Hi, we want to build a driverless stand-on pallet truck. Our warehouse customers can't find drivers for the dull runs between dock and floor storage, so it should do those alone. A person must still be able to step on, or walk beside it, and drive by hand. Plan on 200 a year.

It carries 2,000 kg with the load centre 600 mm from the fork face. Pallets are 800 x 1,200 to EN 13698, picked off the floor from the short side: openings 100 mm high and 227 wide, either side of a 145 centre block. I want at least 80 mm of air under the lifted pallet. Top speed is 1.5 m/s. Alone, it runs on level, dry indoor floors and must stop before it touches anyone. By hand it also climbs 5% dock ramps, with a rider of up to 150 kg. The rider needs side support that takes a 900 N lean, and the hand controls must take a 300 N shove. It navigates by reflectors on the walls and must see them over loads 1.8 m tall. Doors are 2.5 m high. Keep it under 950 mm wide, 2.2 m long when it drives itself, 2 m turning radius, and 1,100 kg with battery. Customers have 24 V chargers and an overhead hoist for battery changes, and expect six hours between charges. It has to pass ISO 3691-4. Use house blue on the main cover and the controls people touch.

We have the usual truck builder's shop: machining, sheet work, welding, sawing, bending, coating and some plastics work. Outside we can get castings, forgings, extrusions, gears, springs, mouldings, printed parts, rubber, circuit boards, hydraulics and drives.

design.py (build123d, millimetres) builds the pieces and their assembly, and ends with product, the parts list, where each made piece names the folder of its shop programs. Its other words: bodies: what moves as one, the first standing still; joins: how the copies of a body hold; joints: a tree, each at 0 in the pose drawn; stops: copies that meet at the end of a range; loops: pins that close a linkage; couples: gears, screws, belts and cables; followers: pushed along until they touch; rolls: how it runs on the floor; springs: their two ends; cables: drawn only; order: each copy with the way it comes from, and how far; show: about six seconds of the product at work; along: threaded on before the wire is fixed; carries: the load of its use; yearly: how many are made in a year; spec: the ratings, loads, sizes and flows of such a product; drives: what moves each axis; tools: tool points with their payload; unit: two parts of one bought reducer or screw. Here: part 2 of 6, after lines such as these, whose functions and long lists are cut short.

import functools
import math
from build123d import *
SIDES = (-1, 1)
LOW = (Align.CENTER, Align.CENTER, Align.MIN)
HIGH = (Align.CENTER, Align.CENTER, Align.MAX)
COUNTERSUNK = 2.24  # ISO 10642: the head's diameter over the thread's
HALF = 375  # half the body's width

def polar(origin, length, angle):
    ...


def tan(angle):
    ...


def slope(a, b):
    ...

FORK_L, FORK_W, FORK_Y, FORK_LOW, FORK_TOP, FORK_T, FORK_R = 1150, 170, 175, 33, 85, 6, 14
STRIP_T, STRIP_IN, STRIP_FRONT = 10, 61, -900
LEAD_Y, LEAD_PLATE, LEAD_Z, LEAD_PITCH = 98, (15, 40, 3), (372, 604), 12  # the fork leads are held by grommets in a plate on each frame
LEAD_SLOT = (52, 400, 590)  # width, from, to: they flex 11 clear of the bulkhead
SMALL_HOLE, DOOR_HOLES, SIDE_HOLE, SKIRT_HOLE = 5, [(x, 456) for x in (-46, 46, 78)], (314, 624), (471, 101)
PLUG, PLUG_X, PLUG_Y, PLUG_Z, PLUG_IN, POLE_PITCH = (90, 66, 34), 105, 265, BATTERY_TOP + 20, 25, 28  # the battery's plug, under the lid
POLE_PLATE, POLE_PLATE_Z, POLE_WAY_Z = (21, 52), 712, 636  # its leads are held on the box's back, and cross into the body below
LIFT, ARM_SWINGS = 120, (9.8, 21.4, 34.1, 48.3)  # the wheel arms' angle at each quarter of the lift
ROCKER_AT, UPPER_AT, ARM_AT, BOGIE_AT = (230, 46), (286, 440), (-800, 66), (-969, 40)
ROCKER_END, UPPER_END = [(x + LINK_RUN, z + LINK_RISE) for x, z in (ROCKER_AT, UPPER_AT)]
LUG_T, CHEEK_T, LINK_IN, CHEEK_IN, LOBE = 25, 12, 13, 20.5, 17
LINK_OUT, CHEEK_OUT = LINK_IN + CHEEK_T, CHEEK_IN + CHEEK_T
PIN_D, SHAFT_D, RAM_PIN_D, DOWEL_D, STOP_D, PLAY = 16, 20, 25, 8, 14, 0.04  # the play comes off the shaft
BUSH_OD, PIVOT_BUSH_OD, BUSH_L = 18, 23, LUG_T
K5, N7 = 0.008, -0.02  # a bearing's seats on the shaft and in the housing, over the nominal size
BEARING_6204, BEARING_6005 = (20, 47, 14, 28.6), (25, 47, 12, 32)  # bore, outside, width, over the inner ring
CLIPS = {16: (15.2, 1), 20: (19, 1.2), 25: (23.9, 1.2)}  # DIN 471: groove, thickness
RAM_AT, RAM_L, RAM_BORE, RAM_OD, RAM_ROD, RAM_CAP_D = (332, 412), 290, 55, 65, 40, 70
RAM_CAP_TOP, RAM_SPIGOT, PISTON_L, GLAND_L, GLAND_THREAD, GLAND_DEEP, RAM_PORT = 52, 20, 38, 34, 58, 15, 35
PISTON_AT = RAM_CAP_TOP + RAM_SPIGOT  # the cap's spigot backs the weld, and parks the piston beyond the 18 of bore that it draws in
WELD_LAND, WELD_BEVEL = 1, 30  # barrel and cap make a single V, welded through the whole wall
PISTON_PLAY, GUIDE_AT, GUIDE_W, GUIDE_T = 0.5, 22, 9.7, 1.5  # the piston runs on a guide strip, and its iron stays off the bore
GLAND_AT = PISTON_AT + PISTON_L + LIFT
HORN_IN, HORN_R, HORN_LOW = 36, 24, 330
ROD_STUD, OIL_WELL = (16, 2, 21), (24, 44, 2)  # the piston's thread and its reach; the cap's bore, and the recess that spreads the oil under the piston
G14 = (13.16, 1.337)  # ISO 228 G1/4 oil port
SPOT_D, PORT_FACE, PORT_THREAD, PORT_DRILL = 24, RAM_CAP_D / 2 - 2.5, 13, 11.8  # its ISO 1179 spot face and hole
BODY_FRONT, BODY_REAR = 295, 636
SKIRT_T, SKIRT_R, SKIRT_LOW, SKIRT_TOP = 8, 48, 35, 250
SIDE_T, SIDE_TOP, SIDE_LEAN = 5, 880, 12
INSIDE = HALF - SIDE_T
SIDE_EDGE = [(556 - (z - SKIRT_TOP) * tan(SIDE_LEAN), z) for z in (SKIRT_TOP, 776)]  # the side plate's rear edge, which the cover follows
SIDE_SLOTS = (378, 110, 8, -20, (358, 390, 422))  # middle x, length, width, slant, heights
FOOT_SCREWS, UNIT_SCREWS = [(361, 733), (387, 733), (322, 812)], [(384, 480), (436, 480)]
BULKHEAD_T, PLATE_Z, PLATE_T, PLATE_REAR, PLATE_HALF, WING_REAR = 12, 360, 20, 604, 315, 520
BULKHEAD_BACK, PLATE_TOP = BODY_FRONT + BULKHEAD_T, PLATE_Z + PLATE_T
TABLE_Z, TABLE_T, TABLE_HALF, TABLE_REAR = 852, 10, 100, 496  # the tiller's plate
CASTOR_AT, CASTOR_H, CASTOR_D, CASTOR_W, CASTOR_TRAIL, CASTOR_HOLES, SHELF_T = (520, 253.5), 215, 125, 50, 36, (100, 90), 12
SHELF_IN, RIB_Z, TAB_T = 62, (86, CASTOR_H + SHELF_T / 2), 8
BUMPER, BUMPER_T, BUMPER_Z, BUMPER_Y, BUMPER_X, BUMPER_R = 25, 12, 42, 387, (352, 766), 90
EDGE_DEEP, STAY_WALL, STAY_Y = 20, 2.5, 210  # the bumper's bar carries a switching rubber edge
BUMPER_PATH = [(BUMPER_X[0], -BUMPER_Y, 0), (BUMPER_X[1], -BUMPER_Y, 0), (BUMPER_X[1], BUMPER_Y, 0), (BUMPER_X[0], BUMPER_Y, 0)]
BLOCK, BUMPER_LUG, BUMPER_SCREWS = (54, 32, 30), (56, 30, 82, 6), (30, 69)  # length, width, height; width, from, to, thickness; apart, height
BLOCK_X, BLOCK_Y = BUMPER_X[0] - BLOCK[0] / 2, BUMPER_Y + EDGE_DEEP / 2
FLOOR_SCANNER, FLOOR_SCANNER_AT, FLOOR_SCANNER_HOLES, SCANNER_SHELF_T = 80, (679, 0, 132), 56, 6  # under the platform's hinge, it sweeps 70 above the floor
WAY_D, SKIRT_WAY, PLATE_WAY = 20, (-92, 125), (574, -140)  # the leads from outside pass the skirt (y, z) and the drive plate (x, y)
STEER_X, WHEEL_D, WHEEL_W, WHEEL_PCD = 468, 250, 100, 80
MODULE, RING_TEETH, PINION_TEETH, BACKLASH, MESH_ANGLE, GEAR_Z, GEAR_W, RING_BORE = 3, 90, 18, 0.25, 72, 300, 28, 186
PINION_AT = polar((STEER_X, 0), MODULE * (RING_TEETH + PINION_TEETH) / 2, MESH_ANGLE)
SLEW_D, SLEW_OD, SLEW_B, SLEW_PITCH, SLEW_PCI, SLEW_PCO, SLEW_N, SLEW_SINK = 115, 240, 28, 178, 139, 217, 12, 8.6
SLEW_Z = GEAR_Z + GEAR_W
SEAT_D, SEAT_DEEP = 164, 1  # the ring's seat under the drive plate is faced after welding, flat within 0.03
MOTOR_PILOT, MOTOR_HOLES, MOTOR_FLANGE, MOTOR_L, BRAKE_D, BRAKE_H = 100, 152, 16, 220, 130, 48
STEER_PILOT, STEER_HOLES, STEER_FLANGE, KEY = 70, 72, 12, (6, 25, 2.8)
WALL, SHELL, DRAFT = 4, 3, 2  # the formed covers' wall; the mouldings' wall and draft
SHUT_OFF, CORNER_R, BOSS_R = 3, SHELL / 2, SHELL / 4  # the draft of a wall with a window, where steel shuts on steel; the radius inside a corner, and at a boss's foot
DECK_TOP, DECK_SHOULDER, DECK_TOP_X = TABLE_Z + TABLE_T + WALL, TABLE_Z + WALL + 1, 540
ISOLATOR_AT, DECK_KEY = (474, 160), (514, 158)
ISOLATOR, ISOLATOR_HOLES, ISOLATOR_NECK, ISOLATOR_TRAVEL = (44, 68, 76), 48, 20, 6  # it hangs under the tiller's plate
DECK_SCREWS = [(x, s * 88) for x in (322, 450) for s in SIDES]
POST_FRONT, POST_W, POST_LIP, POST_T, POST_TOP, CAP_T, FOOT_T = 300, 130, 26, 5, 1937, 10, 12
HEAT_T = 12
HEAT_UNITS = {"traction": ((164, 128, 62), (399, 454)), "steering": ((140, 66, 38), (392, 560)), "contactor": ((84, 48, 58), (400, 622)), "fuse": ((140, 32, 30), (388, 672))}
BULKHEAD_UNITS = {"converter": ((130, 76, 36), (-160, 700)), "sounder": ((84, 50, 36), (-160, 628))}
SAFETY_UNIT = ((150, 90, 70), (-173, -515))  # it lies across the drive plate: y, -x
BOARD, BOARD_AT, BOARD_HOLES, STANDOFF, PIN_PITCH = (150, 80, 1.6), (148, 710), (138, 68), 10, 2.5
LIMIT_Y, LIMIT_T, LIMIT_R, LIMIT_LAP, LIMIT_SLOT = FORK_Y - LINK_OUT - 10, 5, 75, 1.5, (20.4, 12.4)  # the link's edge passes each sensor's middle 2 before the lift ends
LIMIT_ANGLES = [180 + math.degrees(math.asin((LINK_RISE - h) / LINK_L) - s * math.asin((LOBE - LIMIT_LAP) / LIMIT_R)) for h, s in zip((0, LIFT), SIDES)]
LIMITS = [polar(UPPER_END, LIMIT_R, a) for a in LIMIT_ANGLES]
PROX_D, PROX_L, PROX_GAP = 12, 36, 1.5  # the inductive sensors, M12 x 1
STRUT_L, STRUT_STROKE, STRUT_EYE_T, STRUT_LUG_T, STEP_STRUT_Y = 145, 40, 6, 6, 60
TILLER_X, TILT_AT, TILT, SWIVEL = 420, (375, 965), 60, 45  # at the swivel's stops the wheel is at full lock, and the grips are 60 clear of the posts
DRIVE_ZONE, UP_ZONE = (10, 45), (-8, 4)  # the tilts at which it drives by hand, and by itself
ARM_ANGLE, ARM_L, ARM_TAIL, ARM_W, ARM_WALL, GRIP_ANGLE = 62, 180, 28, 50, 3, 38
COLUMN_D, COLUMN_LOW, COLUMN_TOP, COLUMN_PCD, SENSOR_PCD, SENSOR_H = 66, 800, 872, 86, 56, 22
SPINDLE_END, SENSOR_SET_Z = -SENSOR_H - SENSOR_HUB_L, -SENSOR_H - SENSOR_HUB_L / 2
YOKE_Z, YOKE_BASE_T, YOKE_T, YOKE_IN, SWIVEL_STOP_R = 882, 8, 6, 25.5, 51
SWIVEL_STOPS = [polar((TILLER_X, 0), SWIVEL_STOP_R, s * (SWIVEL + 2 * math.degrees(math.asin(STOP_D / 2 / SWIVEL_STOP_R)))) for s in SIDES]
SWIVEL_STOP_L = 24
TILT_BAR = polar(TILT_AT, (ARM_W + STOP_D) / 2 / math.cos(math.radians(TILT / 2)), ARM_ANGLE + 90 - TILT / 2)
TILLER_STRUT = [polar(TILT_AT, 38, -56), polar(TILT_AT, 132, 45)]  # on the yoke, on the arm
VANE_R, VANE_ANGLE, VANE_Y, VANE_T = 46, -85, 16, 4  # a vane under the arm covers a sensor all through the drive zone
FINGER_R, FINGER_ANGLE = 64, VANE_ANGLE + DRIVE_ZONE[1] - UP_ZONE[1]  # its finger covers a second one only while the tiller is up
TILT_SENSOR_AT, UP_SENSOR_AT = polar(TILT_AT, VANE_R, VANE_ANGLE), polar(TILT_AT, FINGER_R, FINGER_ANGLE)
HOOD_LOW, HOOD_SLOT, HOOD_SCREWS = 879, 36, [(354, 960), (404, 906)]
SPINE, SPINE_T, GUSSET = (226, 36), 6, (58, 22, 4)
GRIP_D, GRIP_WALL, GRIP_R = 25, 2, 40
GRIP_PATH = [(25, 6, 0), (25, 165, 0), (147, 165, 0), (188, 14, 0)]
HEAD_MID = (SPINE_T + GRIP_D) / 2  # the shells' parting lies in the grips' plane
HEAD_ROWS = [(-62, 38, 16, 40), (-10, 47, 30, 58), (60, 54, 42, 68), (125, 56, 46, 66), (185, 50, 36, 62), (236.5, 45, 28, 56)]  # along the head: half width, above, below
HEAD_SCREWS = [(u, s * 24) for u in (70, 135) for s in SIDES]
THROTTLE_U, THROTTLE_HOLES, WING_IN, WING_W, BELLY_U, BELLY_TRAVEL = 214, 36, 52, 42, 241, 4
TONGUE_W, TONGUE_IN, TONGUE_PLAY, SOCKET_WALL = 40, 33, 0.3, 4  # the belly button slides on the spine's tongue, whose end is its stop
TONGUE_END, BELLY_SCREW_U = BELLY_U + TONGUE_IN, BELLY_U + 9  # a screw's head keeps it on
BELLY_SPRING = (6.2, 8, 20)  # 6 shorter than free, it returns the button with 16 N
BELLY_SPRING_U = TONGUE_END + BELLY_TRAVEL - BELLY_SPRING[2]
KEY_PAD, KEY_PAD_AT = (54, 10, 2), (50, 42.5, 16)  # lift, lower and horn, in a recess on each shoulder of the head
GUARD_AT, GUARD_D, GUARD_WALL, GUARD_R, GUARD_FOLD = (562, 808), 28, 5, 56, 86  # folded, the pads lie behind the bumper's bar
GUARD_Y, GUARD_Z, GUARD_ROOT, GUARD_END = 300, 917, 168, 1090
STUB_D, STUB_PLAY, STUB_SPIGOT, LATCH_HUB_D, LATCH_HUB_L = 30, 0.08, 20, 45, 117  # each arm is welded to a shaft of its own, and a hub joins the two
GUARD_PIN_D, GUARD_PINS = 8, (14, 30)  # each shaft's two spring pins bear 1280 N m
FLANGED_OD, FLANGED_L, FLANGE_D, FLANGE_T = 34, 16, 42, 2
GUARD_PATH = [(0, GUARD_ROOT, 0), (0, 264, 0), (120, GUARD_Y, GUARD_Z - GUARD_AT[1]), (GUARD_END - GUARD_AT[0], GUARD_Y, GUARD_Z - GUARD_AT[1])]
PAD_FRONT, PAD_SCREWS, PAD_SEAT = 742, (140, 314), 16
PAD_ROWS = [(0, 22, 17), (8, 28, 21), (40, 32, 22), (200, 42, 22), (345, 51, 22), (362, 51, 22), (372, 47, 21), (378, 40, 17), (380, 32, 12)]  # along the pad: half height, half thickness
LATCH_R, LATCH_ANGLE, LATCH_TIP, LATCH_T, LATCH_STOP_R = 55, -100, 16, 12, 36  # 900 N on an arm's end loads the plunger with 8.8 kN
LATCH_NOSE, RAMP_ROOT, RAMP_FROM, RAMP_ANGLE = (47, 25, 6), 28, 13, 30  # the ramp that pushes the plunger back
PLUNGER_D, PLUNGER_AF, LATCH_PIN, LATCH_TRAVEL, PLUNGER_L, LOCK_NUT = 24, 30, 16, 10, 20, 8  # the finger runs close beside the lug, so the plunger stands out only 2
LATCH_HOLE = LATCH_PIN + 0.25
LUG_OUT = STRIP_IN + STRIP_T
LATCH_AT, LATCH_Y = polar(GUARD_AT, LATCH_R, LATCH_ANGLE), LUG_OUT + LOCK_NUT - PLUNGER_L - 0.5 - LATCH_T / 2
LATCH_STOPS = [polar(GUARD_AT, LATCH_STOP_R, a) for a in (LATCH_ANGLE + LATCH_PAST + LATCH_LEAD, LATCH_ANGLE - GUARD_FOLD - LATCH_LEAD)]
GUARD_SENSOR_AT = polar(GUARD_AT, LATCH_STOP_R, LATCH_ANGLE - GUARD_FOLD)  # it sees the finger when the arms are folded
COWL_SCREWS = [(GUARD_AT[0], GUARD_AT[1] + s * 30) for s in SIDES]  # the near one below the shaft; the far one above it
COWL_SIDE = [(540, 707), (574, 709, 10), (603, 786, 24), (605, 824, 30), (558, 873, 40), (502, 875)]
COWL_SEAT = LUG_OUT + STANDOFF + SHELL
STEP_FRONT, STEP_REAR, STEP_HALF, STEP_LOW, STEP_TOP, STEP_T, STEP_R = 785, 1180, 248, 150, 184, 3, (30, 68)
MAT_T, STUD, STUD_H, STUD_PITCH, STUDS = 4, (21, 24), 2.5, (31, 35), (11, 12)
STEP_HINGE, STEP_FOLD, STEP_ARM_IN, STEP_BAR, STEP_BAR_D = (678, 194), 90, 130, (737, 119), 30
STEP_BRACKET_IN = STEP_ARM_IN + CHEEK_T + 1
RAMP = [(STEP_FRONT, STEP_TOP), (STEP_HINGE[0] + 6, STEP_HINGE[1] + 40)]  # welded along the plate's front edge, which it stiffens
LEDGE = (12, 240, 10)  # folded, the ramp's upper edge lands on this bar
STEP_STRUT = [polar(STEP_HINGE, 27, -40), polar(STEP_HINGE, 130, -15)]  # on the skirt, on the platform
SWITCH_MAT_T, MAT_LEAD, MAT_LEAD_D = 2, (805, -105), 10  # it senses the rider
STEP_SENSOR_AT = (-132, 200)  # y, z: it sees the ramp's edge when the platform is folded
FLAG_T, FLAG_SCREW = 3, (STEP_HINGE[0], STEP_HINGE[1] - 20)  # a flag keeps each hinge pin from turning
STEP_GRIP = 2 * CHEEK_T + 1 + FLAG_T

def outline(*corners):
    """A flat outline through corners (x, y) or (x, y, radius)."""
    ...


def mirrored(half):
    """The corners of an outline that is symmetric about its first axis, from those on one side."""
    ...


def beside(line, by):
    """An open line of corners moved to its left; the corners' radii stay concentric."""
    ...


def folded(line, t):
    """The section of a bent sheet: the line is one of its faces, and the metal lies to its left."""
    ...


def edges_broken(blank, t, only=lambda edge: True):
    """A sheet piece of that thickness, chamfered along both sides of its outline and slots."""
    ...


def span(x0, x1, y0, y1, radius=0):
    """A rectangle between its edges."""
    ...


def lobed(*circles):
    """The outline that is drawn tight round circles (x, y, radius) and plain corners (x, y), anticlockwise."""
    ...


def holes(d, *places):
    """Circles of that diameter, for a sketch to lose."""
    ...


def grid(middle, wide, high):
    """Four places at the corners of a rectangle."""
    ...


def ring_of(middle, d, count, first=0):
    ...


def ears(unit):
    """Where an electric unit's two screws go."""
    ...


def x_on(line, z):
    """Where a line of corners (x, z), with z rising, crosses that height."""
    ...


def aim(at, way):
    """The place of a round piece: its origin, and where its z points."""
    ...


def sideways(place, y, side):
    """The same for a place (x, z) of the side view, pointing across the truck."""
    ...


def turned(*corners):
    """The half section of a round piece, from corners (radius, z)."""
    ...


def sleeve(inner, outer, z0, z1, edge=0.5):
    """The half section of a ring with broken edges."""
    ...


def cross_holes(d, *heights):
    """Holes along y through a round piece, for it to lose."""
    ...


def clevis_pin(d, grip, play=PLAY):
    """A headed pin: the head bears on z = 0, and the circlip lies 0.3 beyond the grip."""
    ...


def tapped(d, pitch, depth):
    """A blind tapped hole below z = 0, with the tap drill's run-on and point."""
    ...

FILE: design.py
# ---------------------------------------------------------------- Lift cylinder


def make_ram_cap():
    r, spigot, land, low = RAM_CAP_D / 2, RAM_BORE / 2 - 0.1, RAM_BORE / 2 + WELD_LAND, -HORN_R
    bore, recess, floor = OIL_WELL[0] / 2, OIL_WELL[1] / 2, PISTON_AT - OIL_WELL[2]
    with BuildPart() as cap:
        revolve(turned((0, low), (r - 2, low), (r, low + 2), (r, RAM_CAP_TOP - (r - land) * tan(WELD_BEVEL)), (land, RAM_CAP_TOP), (spigot, RAM_CAP_TOP), (spigot, PISTON_AT - 1),
                       (spigot - 1, PISTON_AT), (recess, PISTON_AT), (recess, floor), (bore, floor), (bore, RAM_PORT - 5), (0, RAM_PORT - 5 - bore / tan(59))), Axis.Z)
        Cylinder(RAM_PIN_D / 2, RAM_CAP_D + 2, rotation=(90, 0, 0), mode=Mode.SUBTRACT)
        with Locations(aim((0, -PORT_FACE, RAM_PORT), (0, -1, 0))):
            Cylinder(SPOT_D / 2, r, align=LOW, mode=Mode.SUBTRACT)
            Cylinder(G14[0] / 2, PORT_THREAD, align=HIGH, mode=Mode.SUBTRACT)
            Cylinder(PORT_DRILL / 2, PORT_FACE - bore / 2, align=HIGH, mode=Mode.SUBTRACT)  # it runs on into the well
    return cap.part


def make_ram_barrel():
    a, b, top, thread = RAM_BORE / 2, RAM_OD / 2, GLAND_AT + GLAND_L, GLAND_THREAD / 2
    with BuildPart() as barrel:
        revolve(turned((a, RAM_CAP_TOP), (a + WELD_LAND, RAM_CAP_TOP), (b, RAM_CAP_TOP + (b - a - WELD_LAND) * tan(WELD_BEVEL)), (b, top), (thread, top), (thread, top - GLAND_DEEP),
                       (thread + 0.25, top - GLAND_DEEP), (thread + 0.25, top - GLAND_DEEP - 4), (a + 0.75, top - GLAND_DEEP - 4), (a, top - GLAND_DEEP - 7)), Axis.Z)
        with Locations(aim((0, 0, GLAND_AT - 3), (1, 0, 0))):
            Cylinder(1.5, RAM_OD, align=LOW, mode=Mode.SUBTRACT)  # the rod side breathes here
    return barrel.part


def make_ram_piston():
    r, seal, guide = (RAM_BORE - PISTON_PLAY) / 2, RAM_BORE / 2 - 5, RAM_BORE / 2 - GUIDE_T
    with BuildPart() as piston:
        revolve(turned((0, 0), (r - 1, 0), (r, 1), (r, 8), (seal, 8), (seal, 16), (r, 16), (r, GUIDE_AT), (guide, GUIDE_AT), (guide, GUIDE_AT + GUIDE_W), (r, GUIDE_AT + GUIDE_W),
                       (r, PISTON_L - 1), (r - 1, PISTON_L), (0, PISTON_L)), Axis.Z)
        with Locations((0, 0, PISTON_L)):
            add(tapped(*ROD_STUD[:2], ROD_STUD[2] + 3), mode=Mode.SUBTRACT)
    return piston.part


def make_ram_rod():
    r, shoulder, top = (RAM_ROD - PLAY) / 2, PISTON_AT + PISTON_L, RAM_L + HORN_R - 2
    stud, neck, tip = ROD_STUD[0] / 2, ROD_STUD[0] / 2 - 1.5, shoulder - ROD_STUD[2]
    with BuildPart() as rod:
        revolve(turned((0, tip), (neck, tip), (stud, tip + 1.5), (stud, shoulder - 5), (neck, shoulder - 5), (neck, shoulder), (r - 1, shoulder), (r, shoulder + 1),
                       (r, top - 2), (r - 2, top), (0, top)), Axis.Z)
        with Locations((0, 0, RAM_L)):
            Cylinder(RAM_PIN_D / 2, RAM_ROD + 2, rotation=(90, 0, 0), mode=Mode.SUBTRACT)
    return rod.part


def make_ram_gland():
    bore, pilot, thread, head = RAM_ROD / 2 + 0.02, RAM_BORE / 2 - 0.05, GLAND_THREAD / 2, RAM_OD / 2
    with BuildPart() as gland:
        revolve(turned((bore, 0), (pilot - 1, 0), (pilot, 1), (pilot, 4), (25.5, 4), (25.5, 7.3), (pilot, 7.3), (pilot, GLAND_L - 16), (thread, GLAND_L - 14.5), (thread, GLAND_L - 4),
                       (pilot, GLAND_L - 4), (pilot, GLAND_L), (head, GLAND_L), (head, GLAND_L + 7), (head - 1, GLAND_L + 8), (bore + 0.5, GLAND_L + 8),
                       (bore + 0.5, GLAND_L + 5), (24, GLAND_L + 5), (24, GLAND_L + 1), (bore, GLAND_L + 1)), Axis.Z)  # grooves for the O-ring and the wiper
        with Locations(*[(x, y, GLAND_L + 8) for x, y in ring_of((0, 0), 56, 2, 90)]):
            Cylinder(2, 4, align=HIGH, mode=Mode.SUBTRACT)  # for a pin spanner
    return gland.part


# ---------------------------------------------------------------- Drive frame


def bumper_screws():
    """The place of each screw that holds the bumper's four lugs, pointing out of the skirt."""
    (apart, z), thick = BUMPER_SCREWS, BUMPER_LUG[3]
    flanks = [sideways((BLOCK_X + k * apart / 2, z), s * (HALF + thick), s) for s in SIDES for k in SIDES]
    return flanks + [aim((BODY_REAR + thick, s * STAY_Y + k * apart / 2, z), (1, 0, 0)) for s in SIDES for k in SIDES]


def skirt_blank():
    with BuildPart() as skirt:
        with BuildSketch(Plane.XY.offset(SKIRT_LOW)):
            add(folded(mirrored([(BODY_FRONT, -HALF), (BODY_REAR, -HALF, SKIRT_R)]), SKIRT_T))
        extrude(amount=SKIRT_TOP - SKIRT_LOW)
        with Locations(*bumper_screws()):
            Cylinder(4, BUMPER_LUG[3] + SKIRT_T, align=HIGH, mode=Mode.SUBTRACT)  # M8
        with BuildSketch(Plane.YZ.offset(BODY_REAR)):
            add(holes(WAY_D, SKIRT_WAY))
            add(holes(PROX_D, STEP_SENSOR_AT))
        extrude(amount=-SKIRT_T, mode=Mode.SUBTRACT)
        extrude(Plane.XZ * holes(SMALL_HOLE, SKIRT_HOLE), amount=HALF, both=True, mode=Mode.SUBTRACT)
    return skirt.part


def make_skirt():
    return edges_broken(skirt_blank(), SKIRT_T)


def skirt_rib_blank():
    """Backs the skirt behind the platform's brackets, between the castor shelves."""
    rear, half = BODY_REAR - SKIRT_T, CASTOR_AT[1] - SHELF_IN - 1
    with BuildPart() as rib:
        extrude(outline(*mirrored([(rear, half), (rear - 10, half), (rear - 30, half - 40), (rear - 30, 110), (rear - 20, 60)])), amount=SHELF_T / 2, both=True)
    return rib.part


def make_skirt_rib():
    return edges_broken(skirt_rib_blank(), SHELF_T)


def side_plate_blank():
    x, long, wide, slant, heights = SIDE_SLOTS
    with BuildPart() as side:
        with BuildSketch(Plane.XZ):
            add(outline((BODY_FRONT, SKIRT_TOP), *SIDE_EDGE, (SIDE_EDGE[1][0] - 4, DECK_SHOULDER, 30), (POST_FRONT + POST_W, SIDE_TOP), (BODY_FRONT, SIDE_TOP)))
            with Locations(*[(x, z) for z in heights]):
                SlotOverall(long, wide, rotation=slant, mode=Mode.SUBTRACT)
            add(holes(9, *FOOT_SCREWS, *UNIT_SCREWS), mode=Mode.SUBTRACT)
            add(holes(SMALL_HOLE, SIDE_HOLE), mode=Mode.SUBTRACT)
        extrude(amount=SIDE_T / 2, both=True)
    return side.part


def make_side_plate():
    return edges_broken(side_plate_blank(), SIDE_T)


def make_cover_tab():
    with BuildPart() as tab:
        with BuildSketch(Plane.XZ):
            add(span(-42, 11, -16, 16, 5))
            Circle(3, mode=Mode.SUBTRACT)  # M6
        extrude(amount=TAB_T / 2, both=True)
    return tab.part


def bulkhead_blank():
    arch, slot = FORK_Y + CHEEK_OUT + 16, HORN_IN + CHEEK_T + 9
    half = [(176, 0), (176, arch, 20), (SKIRT_LOW, arch), (SKIRT_LOW, HALF - SKIRT_T), (SKIRT_TOP + 1, HALF - SKIRT_T), (SKIRT_TOP + 1, INSIDE), (TABLE_Z, INSIDE),
            (TABLE_Z, slot), (PLATE_TOP + 22, slot, 8), (PLATE_TOP + 22, HORN_IN - 4, 2), (PLATE_TOP + 2, HORN_IN - 4, 8)]  # a step backs each of the cylinder's lugs
    with BuildPart() as bulkhead:
        with BuildSketch(Plane.YZ):
            add(outline(*[(y, z, *r) for z, y, *r in mirrored(half[1:])]))
            for side in SIDES:  # the upper links' windows
                add(span(side * FORK_Y - 36, side * FORK_Y + 36, UPPER_AT[1] - 36, UPPER_AT[1] + LIFT + 36, 12), mode=Mode.SUBTRACT)
            add(span(PLUG_Y - 32, PLUG_Y + 32, POLE_WAY_Z - 26, POLE_WAY_Z + LIFT + 46, 12), mode=Mode.SUBTRACT)  # the battery leads'
            add(span(LEAD_Y - LEAD_SLOT[0] / 2, LEAD_Y + LEAD_SLOT[0] / 2, *LEAD_SLOT[1:], 10), mode=Mode.SUBTRACT)  # the fork sensors' cables
            add(holes(4, *grid(BOARD_AT, *BOARD_HOLES)), mode=Mode.SUBTRACT)  # M4
            add(holes(5, *[p for unit in BULKHEAD_UNITS.values() for p in ears(unit)]), mode=Mode.SUBTRACT)  # M5
        extrude(amount=BULKHEAD_T)
    return bulkhead.part


def make_bulkhead():
    return edges_broken(bulkhead_blank(), BULKHEAD_T)


def drive_plate_blank():
    middle = (STEER_X, 0)
    with BuildPart() as plate:
        with BuildSketch():
            add(outline(*mirrored([(BULKHEAD_BACK, PLATE_HALF), (560, PLATE_HALF, 30), (PLATE_REAR, 270, 30)])))
            add(holes(MOTOR_PILOT, middle), mode=Mode.SUBTRACT)
            add(holes(STEER_PILOT, PINION_AT), mode=Mode.SUBTRACT)
            add(holes(10, *grid(middle, MOTOR_HOLES, MOTOR_HOLES)), mode=Mode.SUBTRACT)  # M10
            add(holes(6, *grid(PINION_AT, STEER_HOLES, STEER_HOLES)), mode=Mode.SUBTRACT)  # M6
            add(holes(5, *[(-v, u) for u, v in ears(SAFETY_UNIT)]), mode=Mode.SUBTRACT)  # M5
            add(holes(WAY_D, PLATE_WAY), mode=Mode.SUBTRACT)
        extrude(amount=PLATE_T)
    return plate.part


def make_drive_plate():
    middle = (STEER_X, 0)
    with BuildPart() as plate:
        add(drive_plate_blank())
        extrude(holes(SEAT_D, middle), amount=SEAT_DEEP, mode=Mode.SUBTRACT)
        with Locations(*[(x, y, PLATE_T) for x, y in ring_of(middle, SLEW_PCI, SLEW_N)]):
            CounterSinkHole(4.5, COUNTERSUNK * 4, PLATE_T, 90)
    return plate.part


def make_plate_wing():
    """Ties the drive plate to a side plate."""
    with BuildPart() as wing:
        extrude(span(BULKHEAD_BACK, WING_REAR, PLATE_HALF, INSIDE), amount=PLATE_T / 2, both=True)
    return wing.part


def make_castor_shelf():
    rear, edge = BODY_REAR - SKIRT_T - CASTOR_AT[0], HALF - SKIRT_T - CASTOR_AT[1]
    with BuildPart() as shelf:
        with BuildSketch():
            add(outline((-75, -SHELF_IN, 10), (rear, -SHELF_IN), (rear, edge, SKIRT_R - SKIRT_T), (-130, edge), (-130, edge - 20)))
            add(holes(10, *grid((0, 0), *CASTOR_HOLES)), mode=Mode.SUBTRACT)  # M10
        extrude(amount=SHELF_T / 2, both=True)
    return shelf.part


def make_castor_post():
    """Takes a castor's load from its shelf straight up into the drive plate."""
    with BuildPart() as post:
        extrude(Plane.XZ * span(-CASTOR_HOLES[0] / 2, CASTOR_HOLES[0] / 2, SHELF_T, PLATE_Z - CASTOR_H), amount=SHELF_T / 2, both=True)
    return post.part


def make_rocker_lug():
    with BuildPart() as lug:
        with BuildSketch(Plane.XZ):
            add(lobed((BULKHEAD_BACK, PLATE_Z), (BULKHEAD_BACK, 190), (*ROCKER_END, LOBE + 5), (420, PLATE_Z)))
            add(holes(PIVOT_BUSH_OD, ROCKER_END), mode=Mode.SUBTRACT)
        extrude(amount=LUG_T / 2, both=True)
    return lug.part


def make_link_lug():
    with BuildPart() as lug:
        with BuildSketch(Plane.XZ):
            add(lobed((365, PLATE_TOP), (445, PLATE_TOP), (*UPPER_END, LOBE + 3)))
            add(holes(BUSH_OD, UPPER_END), mode=Mode.SUBTRACT)
        extrude(amount=LUG_T / 2, both=True)
    return lug.part


def make_ram_lug():
    with BuildPart() as lug:
        with BuildSketch(Plane.XZ):
            add(lobed((BULKHEAD_BACK, PLATE_TOP), (RAM_AT[0] + 32, PLATE_TOP), (*RAM_AT, HORN_R), (BULKHEAD_BACK, RAM_AT[1])))
            add(holes(RAM_PIN_D, RAM_AT), mode=Mode.SUBTRACT)
        extrude(amount=CHEEK_T / 2, both=True)
    return lug.part


def make_limit_bracket():
    with BuildPart() as bracket:
        with BuildSketch(Plane.XZ):
            add(span(320, 364, PLATE_TOP, LIMITS[1][1] + 20))
            with Locations(*[Location(place, angle + 90) for place, angle in zip(LIMITS, LIMIT_ANGLES)]):  # each sensor is set along the link's way
                SlotOverall(*LIMIT_SLOT, mode=Mode.SUBTRACT)
        extrude(amount=LIMIT_T / 2, both=True)
    return bracket.part


def make_tiller_table():
    middle, ear_front, ear_end = (TILLER_X, 0), ISOLATOR_AT[0] - ISOLATOR[0] / 2, ISOLATOR_AT[1] + ISOLATOR[1] / 2
    with BuildPart() as table:
        with BuildSketch():
            add(outline((BODY_FRONT, -TABLE_HALF), (TABLE_REAR, -TABLE_HALF, 15), (TABLE_REAR, ear_end, 8), (ear_front, ear_end, 8), (ear_front, TABLE_HALF, 15), (BODY_FRONT, TABLE_HALF)))
            add(holes(ISOLATOR_NECK + 1, ISOLATOR_AT), mode=Mode.SUBTRACT)
            add(holes(COLUMN_D + 0.3, middle), mode=Mode.SUBTRACT)
            add(holes(STOP_D + 0.2, *SWIVEL_STOPS), mode=Mode.SUBTRACT)
            add(holes(6, *DECK_SCREWS), mode=Mode.SUBTRACT)  # M6
        extrude(amount=TABLE_T)
        with Locations(*[(x, y, TABLE_T) for x, y in ring_of(middle, COLUMN_PCD, 4)]):
            CounterSinkHole(3.3, COUNTERSUNK * 3, TABLE_T, 90)
        with Locations(*[(x, y, TABLE_T) for x, y in ring_of(ISOLATOR_AT, ISOLATOR_HOLES, 2, 90)]):
            CounterSinkHole(2.75, COUNTERSUNK * 2.5, TABLE_T, 90)
    return table.part


def make_guard_lug():
    """Braces the tiller's table, and carries the guard arms' shaft, latch and stops."""
    with BuildPart() as lug:
        with BuildSketch(Plane.XZ):
            add(outline((BULKHEAD_BACK, TABLE_Z), (BULKHEAD_BACK, 740), (335, 740), (400, 780, 60), (510, 780, 20), (534, 731, 14), (577, 731, 12), (598, 784, 20), (598, 818, 25),
                        (566, TABLE_Z + 2, 20), (TABLE_REAR + 6, TABLE_Z)))
            add(holes(FLANGED_OD, GUARD_AT), mode=Mode.SUBTRACT)
            add(holes(STOP_D + 0.2, *LATCH_STOPS), mode=Mode.SUBTRACT)
            add(holes(PLUNGER_D, LATCH_AT), mode=Mode.SUBTRACT)  # M24 x 1.5
            add(holes(PROX_D, GUARD_SENSOR_AT), mode=Mode.SUBTRACT)
            add(holes(5, *COWL_SCREWS), mode=Mode.SUBTRACT)  # M5
        extrude(amount=STRIP_T / 2, both=True)
    return lug.part


def make_heat_plate():
    with BuildPart() as plate:
        with BuildSketch(Plane.XZ):
            add(outline((314, 386, 5), (484, 386, 5), (484, 580, 5), (460, 696, 5), (314, 696, 5)))
            add(holes(8, *UNIT_SCREWS), mode=Mode.SUBTRACT)  # M8
            add(holes(5, *[p for unit in HEAT_UNITS.values() for p in ears(unit)]), mode=Mode.SUBTRACT)  # M5
        extrude(amount=HEAT_T)
    return plate.part


def bent_tube(path, radius, section):
    """A section drawn along a path of straights and bends."""
    with BuildPart() as tube:
        with BuildLine() as line:
            FilletPolyline(*path, radius=radius)
        way = Vector(path[1]) - Vector(path[0])
        sweep(Plane(path[0], x_dir=(0, 0, 1), z_dir=way) * section, line.wire())
    return tube.part


def box_section(side, wall):
    with BuildSketch() as flat:
        RectangleRounded(side, side, 2 * wall)
        RectangleRounded(side - 2 * wall, side - 2 * wall, wall, mode=Mode.SUBTRACT)
    return flat.sketch


def round_section(d, wall):
    with BuildSketch() as flat:
        Circle(d / 2)
        Circle(d / 2 - wall, mode=Mode.SUBTRACT)
    return flat.sketch


def make_bumper():
    return bent_tube(BUMPER_PATH, BUMPER_R, span(-BUMPER / 2, BUMPER / 2, -BUMPER_T / 2, BUMPER_T / 2))


def make_bumper_stay():
    with BuildPart() as stay:
        extrude(Plane.YZ * box_section(BUMPER, STAY_WALL), amount=BUMPER_X[1] - BUMPER_T / 2 - BODY_REAR - BUMPER_LUG[3])
    return stay.part


def make_bumper_block():
    with BuildPart() as block:
        Box(*BLOCK)
    return block.part


def make_bumper_lug():
    wide, low, top, thick = BUMPER_LUG
    with BuildPart() as lug:
        with BuildSketch(Plane.XZ):
            add(span(-wide / 2, wide / 2, low, top, 5))
            add(holes(9, *[(s * BUMPER_SCREWS[0] / 2, BUMPER_SCREWS[1]) for s in SIDES]), mode=Mode.SUBTRACT)
        extrude(amount=thick)
    return lug.part


def make_scanner_shelf():
    half = FLOOR_SCANNER / 2
    with BuildPart() as shelf:
        with BuildSketch():
            add(outline(*mirrored([(BODY_REAR - FLOOR_SCANNER_AT[0], half), (half, half, 10)])))
            add(holes(5.5, *ring_of((0, 0), FLOOR_SCANNER_HOLES, 2, 90)), mode=Mode.SUBTRACT)
        extrude(amount=SCANNER_SHELF_T)
    return shelf.part


# ---------------------------------------------------------------- Steering


def gear_outline(teeth):
    """Involute teeth of 20 degrees, with one tooth on +x."""
    pitch = MODULE * teeth / 2
    base, root, tip = pitch * math.cos(math.radians(20)), pitch - 1.25 * MODULE, pitch + MODULE
    involute = lambda r: math.tan(math.acos(base / r)) - math.acos(base / r)
    half = lambda r: math.degrees((math.pi * MODULE / 2 - BACKLASH) / (2 * pitch) + involute(pitch) - involute(max(r, base)))
    low = max(root, base)
    with BuildSketch() as flat:
        with BuildLine():
            for k in range(teeth):
                at = lambda r, side, step=0: polar((0, 0), r, 360 * (k + step) / teeth + side * half(r))
                for side in SIDES:
                    ThreePointArc(at(low, side), at((low + tip) / 2, side), at(tip, side))
                    if low > root:
                        Line(at(root, side), at(low, side))
                ThreePointArc(at(tip, -1), at(tip, 0), at(tip, 1))
                ThreePointArc(at(root, 1), at(root, 0, 0.5), at(root, -1, 1))
        make_face()
    return flat.sketch


def make_ring_gear():
    with BuildPart() as gear:
        extrude(gear_outline(RING_TEETH), amount=GEAR_W)
        with BuildSketch(Plane.XY.offset(GEAR_W)):  # the rim that centres the slewing ring
            add(round_section(SLEW_OD + 14, 6.97))
        extrude(amount=3)
        with BuildSketch():
            Circle(RING_BORE / 2)
            add(holes(9, *ring_of((0, 0), SLEW_PCO, SLEW_N)))
        extrude(amount=GEAR_W, mode=Mode.SUBTRACT)
        Cone(RING_BORE / 2 + 1.5, RING_BORE / 2, 1.5, align=LOW, mode=Mode.SUBTRACT)  # leads the gearbox's pilot in
    return gear.part


def make_pinion():
    with BuildPart() as pinion:
        with BuildSketch():
            add(gear_outline(PINION_TEETH))
            Circle(SHAFT_D / 2, mode=Mode.SUBTRACT)
            add(span(0, SHAFT_D / 2 + KEY[2], -KEY[0] / 2, KEY[0] / 2), mode=Mode.SUBTRACT)  # DIN 6885 keyway
        extrude(amount=GEAR_W + 2)
    return pinion.part


def make_ring_spacer():
    """Centres the slewing ring under the drive plate, and keeps its outer ring clear."""
    thick, upper, lower, rim, bore = PLATE_Z + SEAT_DEEP - SLEW_Z - SLEW_B, MOTOR_PILOT / 2 - 0.03, SLEW_D / 2 - 0.03, SEAT_D / 2 - 2, 42
    with BuildPart() as spacer:
        revolve(turned((bore, -5), (lower - 0.8, -5), (lower, -4.2), (lower, 0), (rim, 0), (rim, thick), (upper, thick), (upper, thick + 5.2), (upper - 0.8, thick + 6), (bore, thick + 6)), Axis.Z)
        extrude(holes(9, *ring_of((0, 0), SLEW_PCI, SLEW_N)), amount=thick, mode=Mode.SUBTRACT)
    return spacer.part


# ---------------------------------------------------------------- Platform


def step_line():
    """The platform's edge, anticlockwise from one of its arms round to the other."""
    return mirrored([(STEP_FRONT, -STEP_ARM_IN - CHEEK_T), (STEP_FRONT, -STEP_HALF, STEP_R[0]), (STEP_REAR, -STEP_HALF, STEP_R[1])])


def step_plate_blank():
    with BuildPart() as plate:
        with BuildSketch():
            add(outline(*step_line()[1:-1]))
            add(holes(MAT_LEAD_D, MAT_LEAD), mode=Mode.SUBTRACT)
        extrude(amount=STEP_T)
    return plate.part


def make_step_plate():
    return edges_broken(step_plate_blank(), STEP_T)


def step_rim_blank():
    with BuildPart() as rim:
        extrude(folded(step_line(), STEP_T), amount=STEP_TOP - STEP_T - STEP_LOW)
    return rim.part


def make_step_rim():
    return edges_broken(step_rim_blank(), STEP_T)


def mat_edge():
    edge = step_line()[1:-1]
    return beside([edge[-1][:2], *edge, edge[0][:2]], 3)[1:-1]


def make_step_mat():
    with BuildPart() as mat:
        add(drafted(Plane.XY, mat_edge(), MAT_T, 20))
        with BuildSketch(Plane.XY.offset(MAT_T)):
            with Locations(((STEP_FRONT + STEP_REAR) / 2 - 5, 0)):
                with GridLocations(*STUD_PITCH, *STUDS):
                    Rectangle(*STUD)
        extrude(amount=STUD_H, taper=20)
    return mat.part


def step_arm_blank():
    under, rest, (x, z) = STEP_TOP - STEP_T, STEP_BAR[1] + STEP_BAR_D / 2, STEP_HINGE
    ramp = beside(RAMP, STEP_T)
    with BuildPart() as arm:
        with BuildSketch(Plane.XZ):
            add(outline(ramp[1], (x - 26, z + 22, 20), (x - 26, z - 22, 20), (STEP_BAR[0] - 18, rest, 10), (STEP_BAR[0] + 22, rest, 30), (STEP_FRONT + 40, STEP_LOW + 2, 100),
                        (STEP_REAR - STEP_T, under - 16), (STEP_REAR - STEP_T, under), (x_on(ramp, under), under)))
            add(holes(PIN_D, STEP_HINGE), mode=Mode.SUBTRACT)
        extrude(amount=CHEEK_T / 2, both=True)
    return arm.part


def make_step_arm():
    return edges_broken(step_arm_blank(), CHEEK_T)


def make_step_ramp():
    with BuildPart() as ramp:
        with BuildSketch():
            add(span(0, math.dist(*RAMP), -STEP_ARM_IN - CHEEK_T, STEP_ARM_IN + CHEEK_T))
        extrude(amount=-STEP_T)
    return ramp.part

def make_step_bracket():
    with BuildPart() as bracket:
        with BuildSketch(Plane.XZ):
            add(lobed((BODY_REAR, 62), (*STEP_BAR, STEP_BAR_D / 2 + 12), (STEP_HINGE[0] + 10, STEP_HINGE[1], 36), (BODY_REAR, STEP_HINGE[1] + 36)))
            add(holes(PIN_D, STEP_HINGE), mode=Mode.SUBTRACT)
            add(holes(STEP_BAR_D + 0.3, STEP_BAR), mode=Mode.SUBTRACT)
            add(holes(5, FLAG_SCREW), mode=Mode.SUBTRACT)  # M5
        extrude(amount=CHEEK_T / 2, both=True)
    return bracket.part


def make_step_bar():
    with BuildPart() as bar:
        Cylinder(STEP_BAR_D / 2, 2 * (STEP_BRACKET_IN + CHEEK_T + 8))
    return bar.part


def make_fold_ledge():
    with BuildPart() as ledge:
        Box(*LEDGE)
    return ledge.part


def make_step_pin():
    return clevis_pin(PIN_D, STEP_GRIP)


def make_pin_flag():
    with BuildPart() as flag:
        with BuildSketch(Plane.XZ):
            add(lobed((*STEP_HINGE, 15), (*FLAG_SCREW, 7)))
            add(holes(PIN_D + 0.2, STEP_HINGE), mode=Mode.SUBTRACT)
            add(holes(5.5, FLAG_SCREW), mode=Mode.SUBTRACT)
        extrude(amount=FLAG_T / 2, both=True)
    return flag.part


def make_skirt_strut_lug():
    with BuildPart() as lug:
        with BuildSketch(Plane.XZ):
            add(lobed((BODY_REAR, STEP_STRUT[0][1] - 30), (*STEP_STRUT[0], 10), (BODY_REAR, STEP_STRUT[0][1] + 10)))
            add(holes(5, STEP_STRUT[0]), mode=Mode.SUBTRACT)  # M5
        extrude(amount=STRUT_LUG_T / 2, both=True)
    return lug.part


def make_step_strut_lug():
    (x, _), under = STEP_STRUT[1], STEP_TOP - STEP_T
    with BuildPart() as lug:
        with BuildSketch(Plane.XZ):
            add(lobed((x - 10, under), (*STEP_STRUT[1], 10), (x + 45, under - 5), (x + 45, under)))
            add(holes(5, STEP_STRUT[1]), mode=Mode.SUBTRACT)  # M5
        extrude(amount=STRUT_LUG_T / 2, both=True)
    return lug.part


# ---------------------------------------------------------------- Guard arms


def make_guard_shaft():
    """From the truck's middle; its spigot centres the arm's tube for the weld."""
    r, spigot, end = (STUB_D - STUB_PLAY) / 2, GUARD_D / 2 - GUARD_WALL - 0.2, GUARD_ROOT + STUB_SPIGOT
    with BuildPart() as shaft:
        revolve(turned((0, 1), (r - 1, 1), (r, 2), (r, GUARD_ROOT - 1), (r - 1, GUARD_ROOT), (spigot, GUARD_ROOT), (spigot, end - 1), (spigot - 1, end), (0, end)), Axis.Z)
        add(cross_holes(GUARD_PIN_D, *GUARD_PINS), mode=Mode.SUBTRACT)
    return shaft.part


def make_latch_hub():
    with BuildPart() as hub:
        revolve(sleeve(STUB_D, LATCH_HUB_D, -LATCH_HUB_L / 2, LATCH_HUB_L / 2), Axis.Z)
        add(cross_holes(GUARD_PIN_D, *[s * y for s in SIDES for y in GUARD_PINS]), mode=Mode.SUBTRACT)
    return hub.part


def make_latch_bar():
    with BuildPart() as bar:
        Cylinder(STOP_D / 2, 2 * LUG_OUT)
    return bar.part


def latch_finger_blank():
    boss = LATCH_HUB_D / 2 + 5
    with BuildPart() as finger:
        with BuildSketch() as shape:
            Circle(boss)
            add([lobed((0, 0, LATCH_TIP), (LATCH_R, 0, LATCH_TIP)), lobed((LATCH_R, 0, LATCH_TIP), LATCH_NOSE)])
            fillet(shape.vertices().filter_by(lambda v: 0 < v.X < LATCH_R - 1 and abs(abs(v.Y) - LATCH_TIP) < 0.01), 3)
            Circle(LATCH_HUB_D / 2 + 0.15, mode=Mode.SUBTRACT)
            add(holes(LATCH_HOLE, (LATCH_R, 0)), mode=Mode.SUBTRACT)
        extrude(amount=LATCH_T / 2, both=True)
    return finger.part


def make_latch_finger():
    """As the arms are raised, its ramp lifts the plunger, which clicks into the hole; folded, they hang on the forward bar."""
    foot = (RAMP_FROM, -LATCH_T / 2)
    with BuildPart() as finger:
        add(latch_finger_blank())
        extrude(Plane.YZ.offset(RAMP_ROOT) * outline(foot, polar(foot, 24, 0), polar(foot, 24, RAMP_ANGLE)), amount=LATCH_R, dir=(1, 0, 0), mode=Mode.SUBTRACT)
    return finger.part


def make_far_guard_arm():
    with BuildPart() as arm:
        add(bent_tube(GUARD_PATH, GUARD_R, round_section(GUARD_D, GUARD_WALL)))
        with Locations(*[(PAD_FRONT + u - GUARD_AT[0], *GUARD_PATH[-1][1:]) for u in PAD_SCREWS]):
            Cylinder(2.5, GUARD_D + 2, rotation=(90, 0, 0), mode=Mode.SUBTRACT)  # M5
    return arm.part


def make_near_guard_arm():
    with BuildPart() as arm:
        mirror(make_far_guard_arm(), Plane.XZ)
    return arm.part


def pad_body():
    """Half a pad, lying on its parting face."""
    with BuildPart() as pad:
        loft([Plane.YZ.offset(u) * outline((-high, 0), (high, 0), (high - 2, thick, thick - 6), (2 - high, thick, thick - 6)) for u, high, thick in PAD_ROWS], ruled=True)
        split(bisect_by=Plane((0, 0, 0), z_dir=(1, 0, -tan(SHUT_OFF))))  # the tube's mouth
    return pad.part


def pad_cuts():
    """The tube's bed, and the recess with its screw seats."""
    first, last = PAD_SCREWS
    with BuildPart() as bed:
        with Locations((-5, 0, 0)):
            Cylinder(GUARD_D / 2, GUARD_END - PAD_FRONT + 7, rotation=(0, 90, 0), align=LOW)
    with BuildPart() as recess:
        loft([Plane.XY.offset(z) * lobed((first, 0, 9 + flare), (last + 24, 0, 20 + flare)) for z, flare in ((PAD_SEAT + 2.5, 0), (PAD_SEAT + 8.5, 9))], ruled=True)
        with Locations(*[(u, 0, PAD_SEAT) for u in PAD_SCREWS]):
            Cone(6.5, 7.5, 4, align=LOW)
            Cylinder(3.6, 5, align=HIGH)
    return bed.part, recess.part


def make_pad_half():
    with BuildPart() as pad:
        add(pad_body())
        add(pad_cuts(), mode=Mode.SUBTRACT)
    return pad.part


def cowl_half(x):
    return COWL_SEAT - (x - GUARD_AT[0] - 5) * tan(SHUT_OFF)


def cowl_body(inset):
    line, root = beside(COWL_SIDE, inset), COWL_SIDE[-1][0] - 30
    with BuildPart() as body:
        extrude(Plane.XZ * outline(*line, (root, line[-1][1] + 1), (root, line[0][1] - 4)), amount=2 * COWL_SEAT, both=True)
        extrude(outline(*mirrored([(x, cowl_half(x) - inset) for x in (root, BODY_REAR)])), amount=1000, mode=Mode.INTERSECT)
        fillet([e for e in body.edges() if abs(e.center().Y) > 10 and max(v.X for v in e.vertices()) > root + 1], 8 - inset)
    return body.part


def cowl_slot(place, d):
    """It is open forward, so that the cowl slides on."""
    return lobed((*place, d / 2), (place[0] - 60, place[1], d / 2 + 60 * tan(SHUT_OFF)))


def cowl_moulding():
    with BuildPart() as cowl:
        add(cowl_body(0))
        add(cowl_body(SHELL), mode=Mode.SUBTRACT)
        with BuildSketch(Plane.XZ):  # its open side lies inside the deck and the cover
            add(outline((400, 690), (552, 690), (530, 790), (530, 846), (TABLE_REAR + 16, 858), (TABLE_REAR + 16, 890), (400, 890)))
            add(cowl_slot(GUARD_AT, STUB_D + 3))
        extrude(amount=2 * COWL_SEAT, both=True, mode=Mode.SUBTRACT)
        extrude(Plane.XZ * cowl_slot(LATCH_AT, PLUNGER_AF + 7), amount=-2 * COWL_SEAT, mode=Mode.SUBTRACT)
    return cowl.part


def make_cowl():
    with BuildPart() as cowl:
        add(cowl_moulding())
        for side, place in zip(SIDES, COWL_SCREWS):
            extrude(Plane.XZ * holes(5.5, place), amount=-side * 2 * COWL_SEAT, mode=Mode.SUBTRACT)
    return cowl.part


# ---------------------------------------------------------------- Tiller


def make_tiller_column():
    """From its lower face."""
    r, seat, wide, top, flange = COLUMN_D / 2, (BEARING_6005[1] + N7) / 2, BEARING_6005[2], COLUMN_TOP - COLUMN_LOW, TABLE_Z - COLUMN_LOW
    with BuildPart() as column:
        revolve(turned((seat + 0.5, 0), (r - 0.5, 0), (r, 0.5), (r, flange - 10), (r + 18, flange - 10), (r + 18, flange), (r, flange), (r, top - 1), (r - 1, top), (seat + 0.5, top), (seat, top - 0.5),
                       (seat, top - wide), (seat - 2.5, top - wide), (seat - 2.5, wide), (seat, wide), (seat, 0.5)), Axis.Z)
        extrude(Plane.XY.offset(flange) * holes(6, *ring_of((0, 0), COLUMN_PCD, 4)), amount=-10, mode=Mode.SUBTRACT)  # M6
        with Locations(*[aim((x, y, 0), (0, 0, -1)) for x, y in ring_of((0, 0), SENSOR_PCD, 2, 90)]):
            add(tapped(4, 0.7, 10), mode=Mode.SUBTRACT)
    return column.part


def make_tiller_spindle():
    """Hollow for the tiller's cable; from the column's lower face."""
    r, stub, (groove, thick), top, base = (BEARING_6005[0] + K5) / 2, BEARING_6005[0] / 2, CLIPS[25], COLUMN_TOP - COLUMN_LOW, YOKE_Z - COLUMN_LOW
    with BuildPart() as spindle:
        revolve(turned((6, SPINDLE_END), (r - 1, SPINDLE_END), (r, SPINDLE_END + 1), (r, -thick - 0.1), (groove / 2, -thick - 0.1), (groove / 2, 0), (r, 0), (r, top), (15.5, top), (15.5, base),
                       (stub, base), (stub, base + YOKE_BASE_T), (6, base + YOKE_BASE_T)), Axis.Z)
    return spindle.part


def make_yoke_base():
    half = YOKE_IN + YOKE_T + 4
    with BuildPart() as base:
        with BuildSketch():
            add(outline(*mirrored([(-80, half, 6), (20, half, 10), (SWIVEL_STOP_R + 15, 15, 10)])))
            Circle(BEARING_6005[0] / 2 + 0.15, mode=Mode.SUBTRACT)
            add(holes(STOP_D + 0.2, (SWIVEL_STOP_R, 0)), mode=Mode.SUBTRACT)
        extrude(amount=YOKE_BASE_T)
    return base.part


def yoke_side(lobe):
    foot = YOKE_Z + YOKE_BASE_T
    with BuildPart() as cheek:
        with BuildSketch(Plane.XZ):
            add(lobed((344, foot), (424, foot), lobe, (*TILT_BAR, 11.5)))
            add(holes(PIN_D, TILT_AT), mode=Mode.SUBTRACT)
            add(holes(STOP_D + 0.2, TILT_BAR), mode=Mode.SUBTRACT)
            add(holes(5, TILLER_STRUT[0], *HOOD_SCREWS), mode=Mode.SUBTRACT)  # M5
        extrude(amount=YOKE_T / 2, both=True)
    return cheek.part


def make_yoke_cheek():
    """The near one, which leaves room for the gas spring."""
    return yoke_side((*TILT_AT, 18))


def make_sensor_cheek():
    with BuildPart() as cheek:
        add(yoke_side((*UP_SENSOR_AT, PROX_D)))
        extrude(Plane.XZ * holes(PROX_D, TILT_SENSOR_AT, UP_SENSOR_AT), amount=YOKE_T, both=True, mode=Mode.SUBTRACT)  # M12 x 1
    return cheek.part


def make_tilt_bar():
    with BuildPart() as bar:
        Cylinder(STOP_D / 2, 2 * (YOKE_IN + YOKE_T))
    return bar.part


def make_swivel_stop():
    with BuildPart() as stop:
        Cylinder(STOP_D / 2, SWIVEL_STOP_L, align=LOW)
    return stop.part


def make_tilt_pin():
    return clevis_pin(PIN_D, 2 * (YOKE_IN + YOKE_T))


def make_tiller_arm():
    """Along x from its pivot; the upper end is mitred square to the head."""
    with BuildPart() as arm:
        extrude(Plane.YZ.offset(-ARM_TAIL) * box_section(ARM_W, ARM_WALL), amount=ARM_TAIL + ARM_L + ARM_W)
        split(bisect_by=Plane((ARM_L, 0, 0), z_dir=(1, 0, -tan(ARM_ANGLE - GRIP_ANGLE))), keep=Keep.BOTTOM)
        Cylinder(PIN_D / 2, ARM_W + 2, rotation=(90, 0, 0), mode=Mode.SUBTRACT)
    return arm.part


def vane_sector(radius, angle, tilts):
    """What passes a sensor at that radius and angle, between those tilts."""
    with BuildSketch() as flat:
        add(outline((0, 0), *[polar((0, 0), 2 * radius, angle - ARM_ANGLE + tilt) for tilt in tilts]))
        Circle(radius + PROX_D / 2, mode=Mode.INTERSECT)
    return flat.sketch


def make_tilt_vane():
    """Along x from the arm's pivot."""
    screw = polar((0, 0), math.dist(TILT_AT, TILLER_STRUT[0]), slope(TILT_AT, TILLER_STRUT[0]) - ARM_ANGLE)
    with BuildPart() as vane:
        with BuildSketch(Plane.XZ):
            add([vane_sector(VANE_R, VANE_ANGLE, DRIVE_ZONE), vane_sector(FINGER_R, FINGER_ANGLE, UP_ZONE)])
            Rectangle(4 * VANE_R, ARM_W, mode=Mode.SUBTRACT)
            add(holes(5, screw), mode=Mode.SUBTRACT)  # the key reaches the gas spring's screw through it
        extrude(amount=VANE_T / 2, both=True)
    return vane.part


def make_arm_strut_lug():
    eye = TILLER_STRUT[1]
    root = polar(eye, 30, ARM_ANGLE + 90)
    with BuildPart() as lug:
        with BuildSketch(Plane.XZ):
            add(lobed((*eye, 10), (*root, 12)))
            add(holes(5, eye), mode=Mode.SUBTRACT)  # M5
        extrude(amount=STRUT_LUG_T / 2, both=True)
    return lug.part


def make_spine():
    (long, half), notch = SPINE, BELLY_SPRING[1] / 2 + TONGUE_PLAY
    with BuildPart() as spine:
        with BuildSketch():
            add(outline(*mirrored([(0, half, 4), (long, half, 4), (long, TONGUE_W / 2, 3), (TONGUE_END, TONGUE_W / 2, 2), (TONGUE_END, notch, 1), (BELLY_SPRING_U, notch)])))
            add(holes(4, (BELLY_SCREW_U, 0)), mode=Mode.SUBTRACT)  # M4
            add(holes(4.5, *HEAD_SCREWS, *[(THROTTLE_U - 2, s * THROTTLE_HOLES / 2) for s in SIDES]), mode=Mode.SUBTRACT)
            with Locations((102, 0)):
                SlotOverall(50, 18, mode=Mode.SUBTRACT)  # the cable comes up here
        extrude(amount=SPINE_T / 2, both=True)
    return spine.part


def make_spine_gusset():
    """Runs a side wall of the tiller's arm on under the spine."""
    (long, deep, thick), under = GUSSET, -SPINE_T / 2
    with BuildPart() as gusset:
        extrude(Plane.XZ * outline((0, under), (0, -deep), (12, -deep, 10), (long, under - 5), (long, under)), amount=thick / 2, both=True)
    return gusset.part


def make_grip():
    return bent_tube(GRIP_PATH, GRIP_R, round_section(GRIP_D, GRIP_WALL))


def head_shell_body(side, inset):
    """The upper (1) or lower (-1) half of the tiller's head, from the parting; inset, it is the room inside."""
    sections = []
    for u, half, above, below in HEAD_ROWS:
        high, half, base = (above if side > 0 else below), half - inset, -side * bool(inset)
        crown = (half - high * 0.12, side * (high - inset), 0.62 * min(high, 44) - inset)
        sections.append(Plane.YZ.offset(u) * outline((-half, base), (half, base), crown, (-crown[0], *crown[1:])))
    with BuildPart() as body:
        loft(sections)
        for (u, *_), way in ((HEAD_ROWS[0], 1), (HEAD_ROWS[-1], -1)):
            split(bisect_by=Plane((u + way * (inset + 0.5), 0, 0), z_dir=(way, 0, -side * tan(SHUT_OFF))))
        ends = body.faces().filter_by(GeomType.PLANE).filter_by(lambda f: abs(f.normal_at().X) > 0.9)
        fillet([e for e in ends.edges() if side * e.center().Z > 1], CORNER_R + SHELL - inset)
    return body.part


def pegs(plane, places, d, height, draft=1):
    """Cones that widen along the plane's normal: a moulding's bosses, or the pins that core them."""
    return [plane * Pos(*p) * Cone(d / 2, d / 2 + height * tan(draft), height, align=LOW, mode=Mode.PRIVATE) for p in places]


def head_shell_cuts():
    """Room for the grips, the throttle shaft and the belly switch."""
    with BuildPart() as cuts:
        for side in SIDES:
            for a, b in (GRIP_PATH[:2], GRIP_PATH[:1:-1]):
                a, b = Vector(a[0], side * a[1]), Vector(b[0], side * b[1])
                with Locations(aim(a + (b - a).normalized() * 25, b - a)):
                    Cylinder(GRIP_D / 2 + 0.5, 45, align=LOW)
        with Locations((THROTTLE_U, 0, 0)):
            Cylinder(4.6, 140, rotation=(90, 0, 0))
            Cylinder(5.6, 40, rotation=(0, 90, 0), align=LOW)
    return cuts.part


@functools.cache
def upper_shell_body(inset):
    """With a recess for each key pad."""
    (long, wide, _), (u, y, z) = KEY_PAD, KEY_PAD_AT
    with BuildPart() as body:
        add(head_shell_body(1, inset))
        for side in SIDES:
            floor = oblong(u - long / 2, u + long / 2, *sorted((side * (y - wide / 2), side * 2 * y)), 3, -inset - CORNER_R)
            with BuildPart(mode=Mode.SUBTRACT) as recess:
                add(drafted(Plane.XY.offset(z - inset), floor, 40, -3))
                fillet(recess.faces().sort_by(Axis.Z)[0].edges(), CORNER_R + inset)
            fillet(body.edges(Select.NEW), CORNER_R if inset else SHELL)
    return body.part


def make_upper_shell():
    seat, front = Plane.XY.offset(SPINE_T / 2 - HEAD_MID), HEAD_ROWS[0][0] + 0.5
    with BuildPart() as shell:
        add(upper_shell_body(0))
        add(upper_shell_body(SHELL), mode=Mode.SUBTRACT)
        add(pegs(Plane.XY.offset(KEY_PAD_AT[2] - SHELL), mirrored([KEY_PAD_AT[:2]]), 5, SHELL, -DRAFT), mode=Mode.SUBTRACT)  # for the pads' leads
        extrude(span(front, front + SHELL, -ARM_W / 2 - 8, ARM_W / 2 + 2), amount=-10, taper=DRAFT)  # closes the lower shell's slot above the arm
        with BuildPart():
            add(pegs(seat, HEAD_SCREWS, 9.6, 70, 0.6))
            add(head_shell_body(1, SHELL / 2) + extrude(span(0, SPINE[0], -30, 30), amount=-20, mode=Mode.PRIVATE), mode=Mode.INTERSECT)
            add(pegs(seat, HEAD_SCREWS, 6, 26, -1), mode=Mode.SUBTRACT)  # cored wide as far as the thread
            add(pegs(seat.offset(26), HEAD_SCREWS, 3.5, 40, -0.5), mode=Mode.SUBTRACT)
        fillet(shell.edges(Select.NEW).filter_by(lambda e: min(math.dist(tuple(e @ 0.5)[:2], p) for p in HEAD_SCREWS) > SHELL), BOSS_R)
        add(head_shell_cuts(), mode=Mode.SUBTRACT)
    return shell.part


def lower_shell_seat():
    """The spine's underside, looking down."""
    return Plane((0, 0, -HEAD_MID - SPINE_T / 2), x_dir=(1, 0, 0), z_dir=(0, 0, -1))
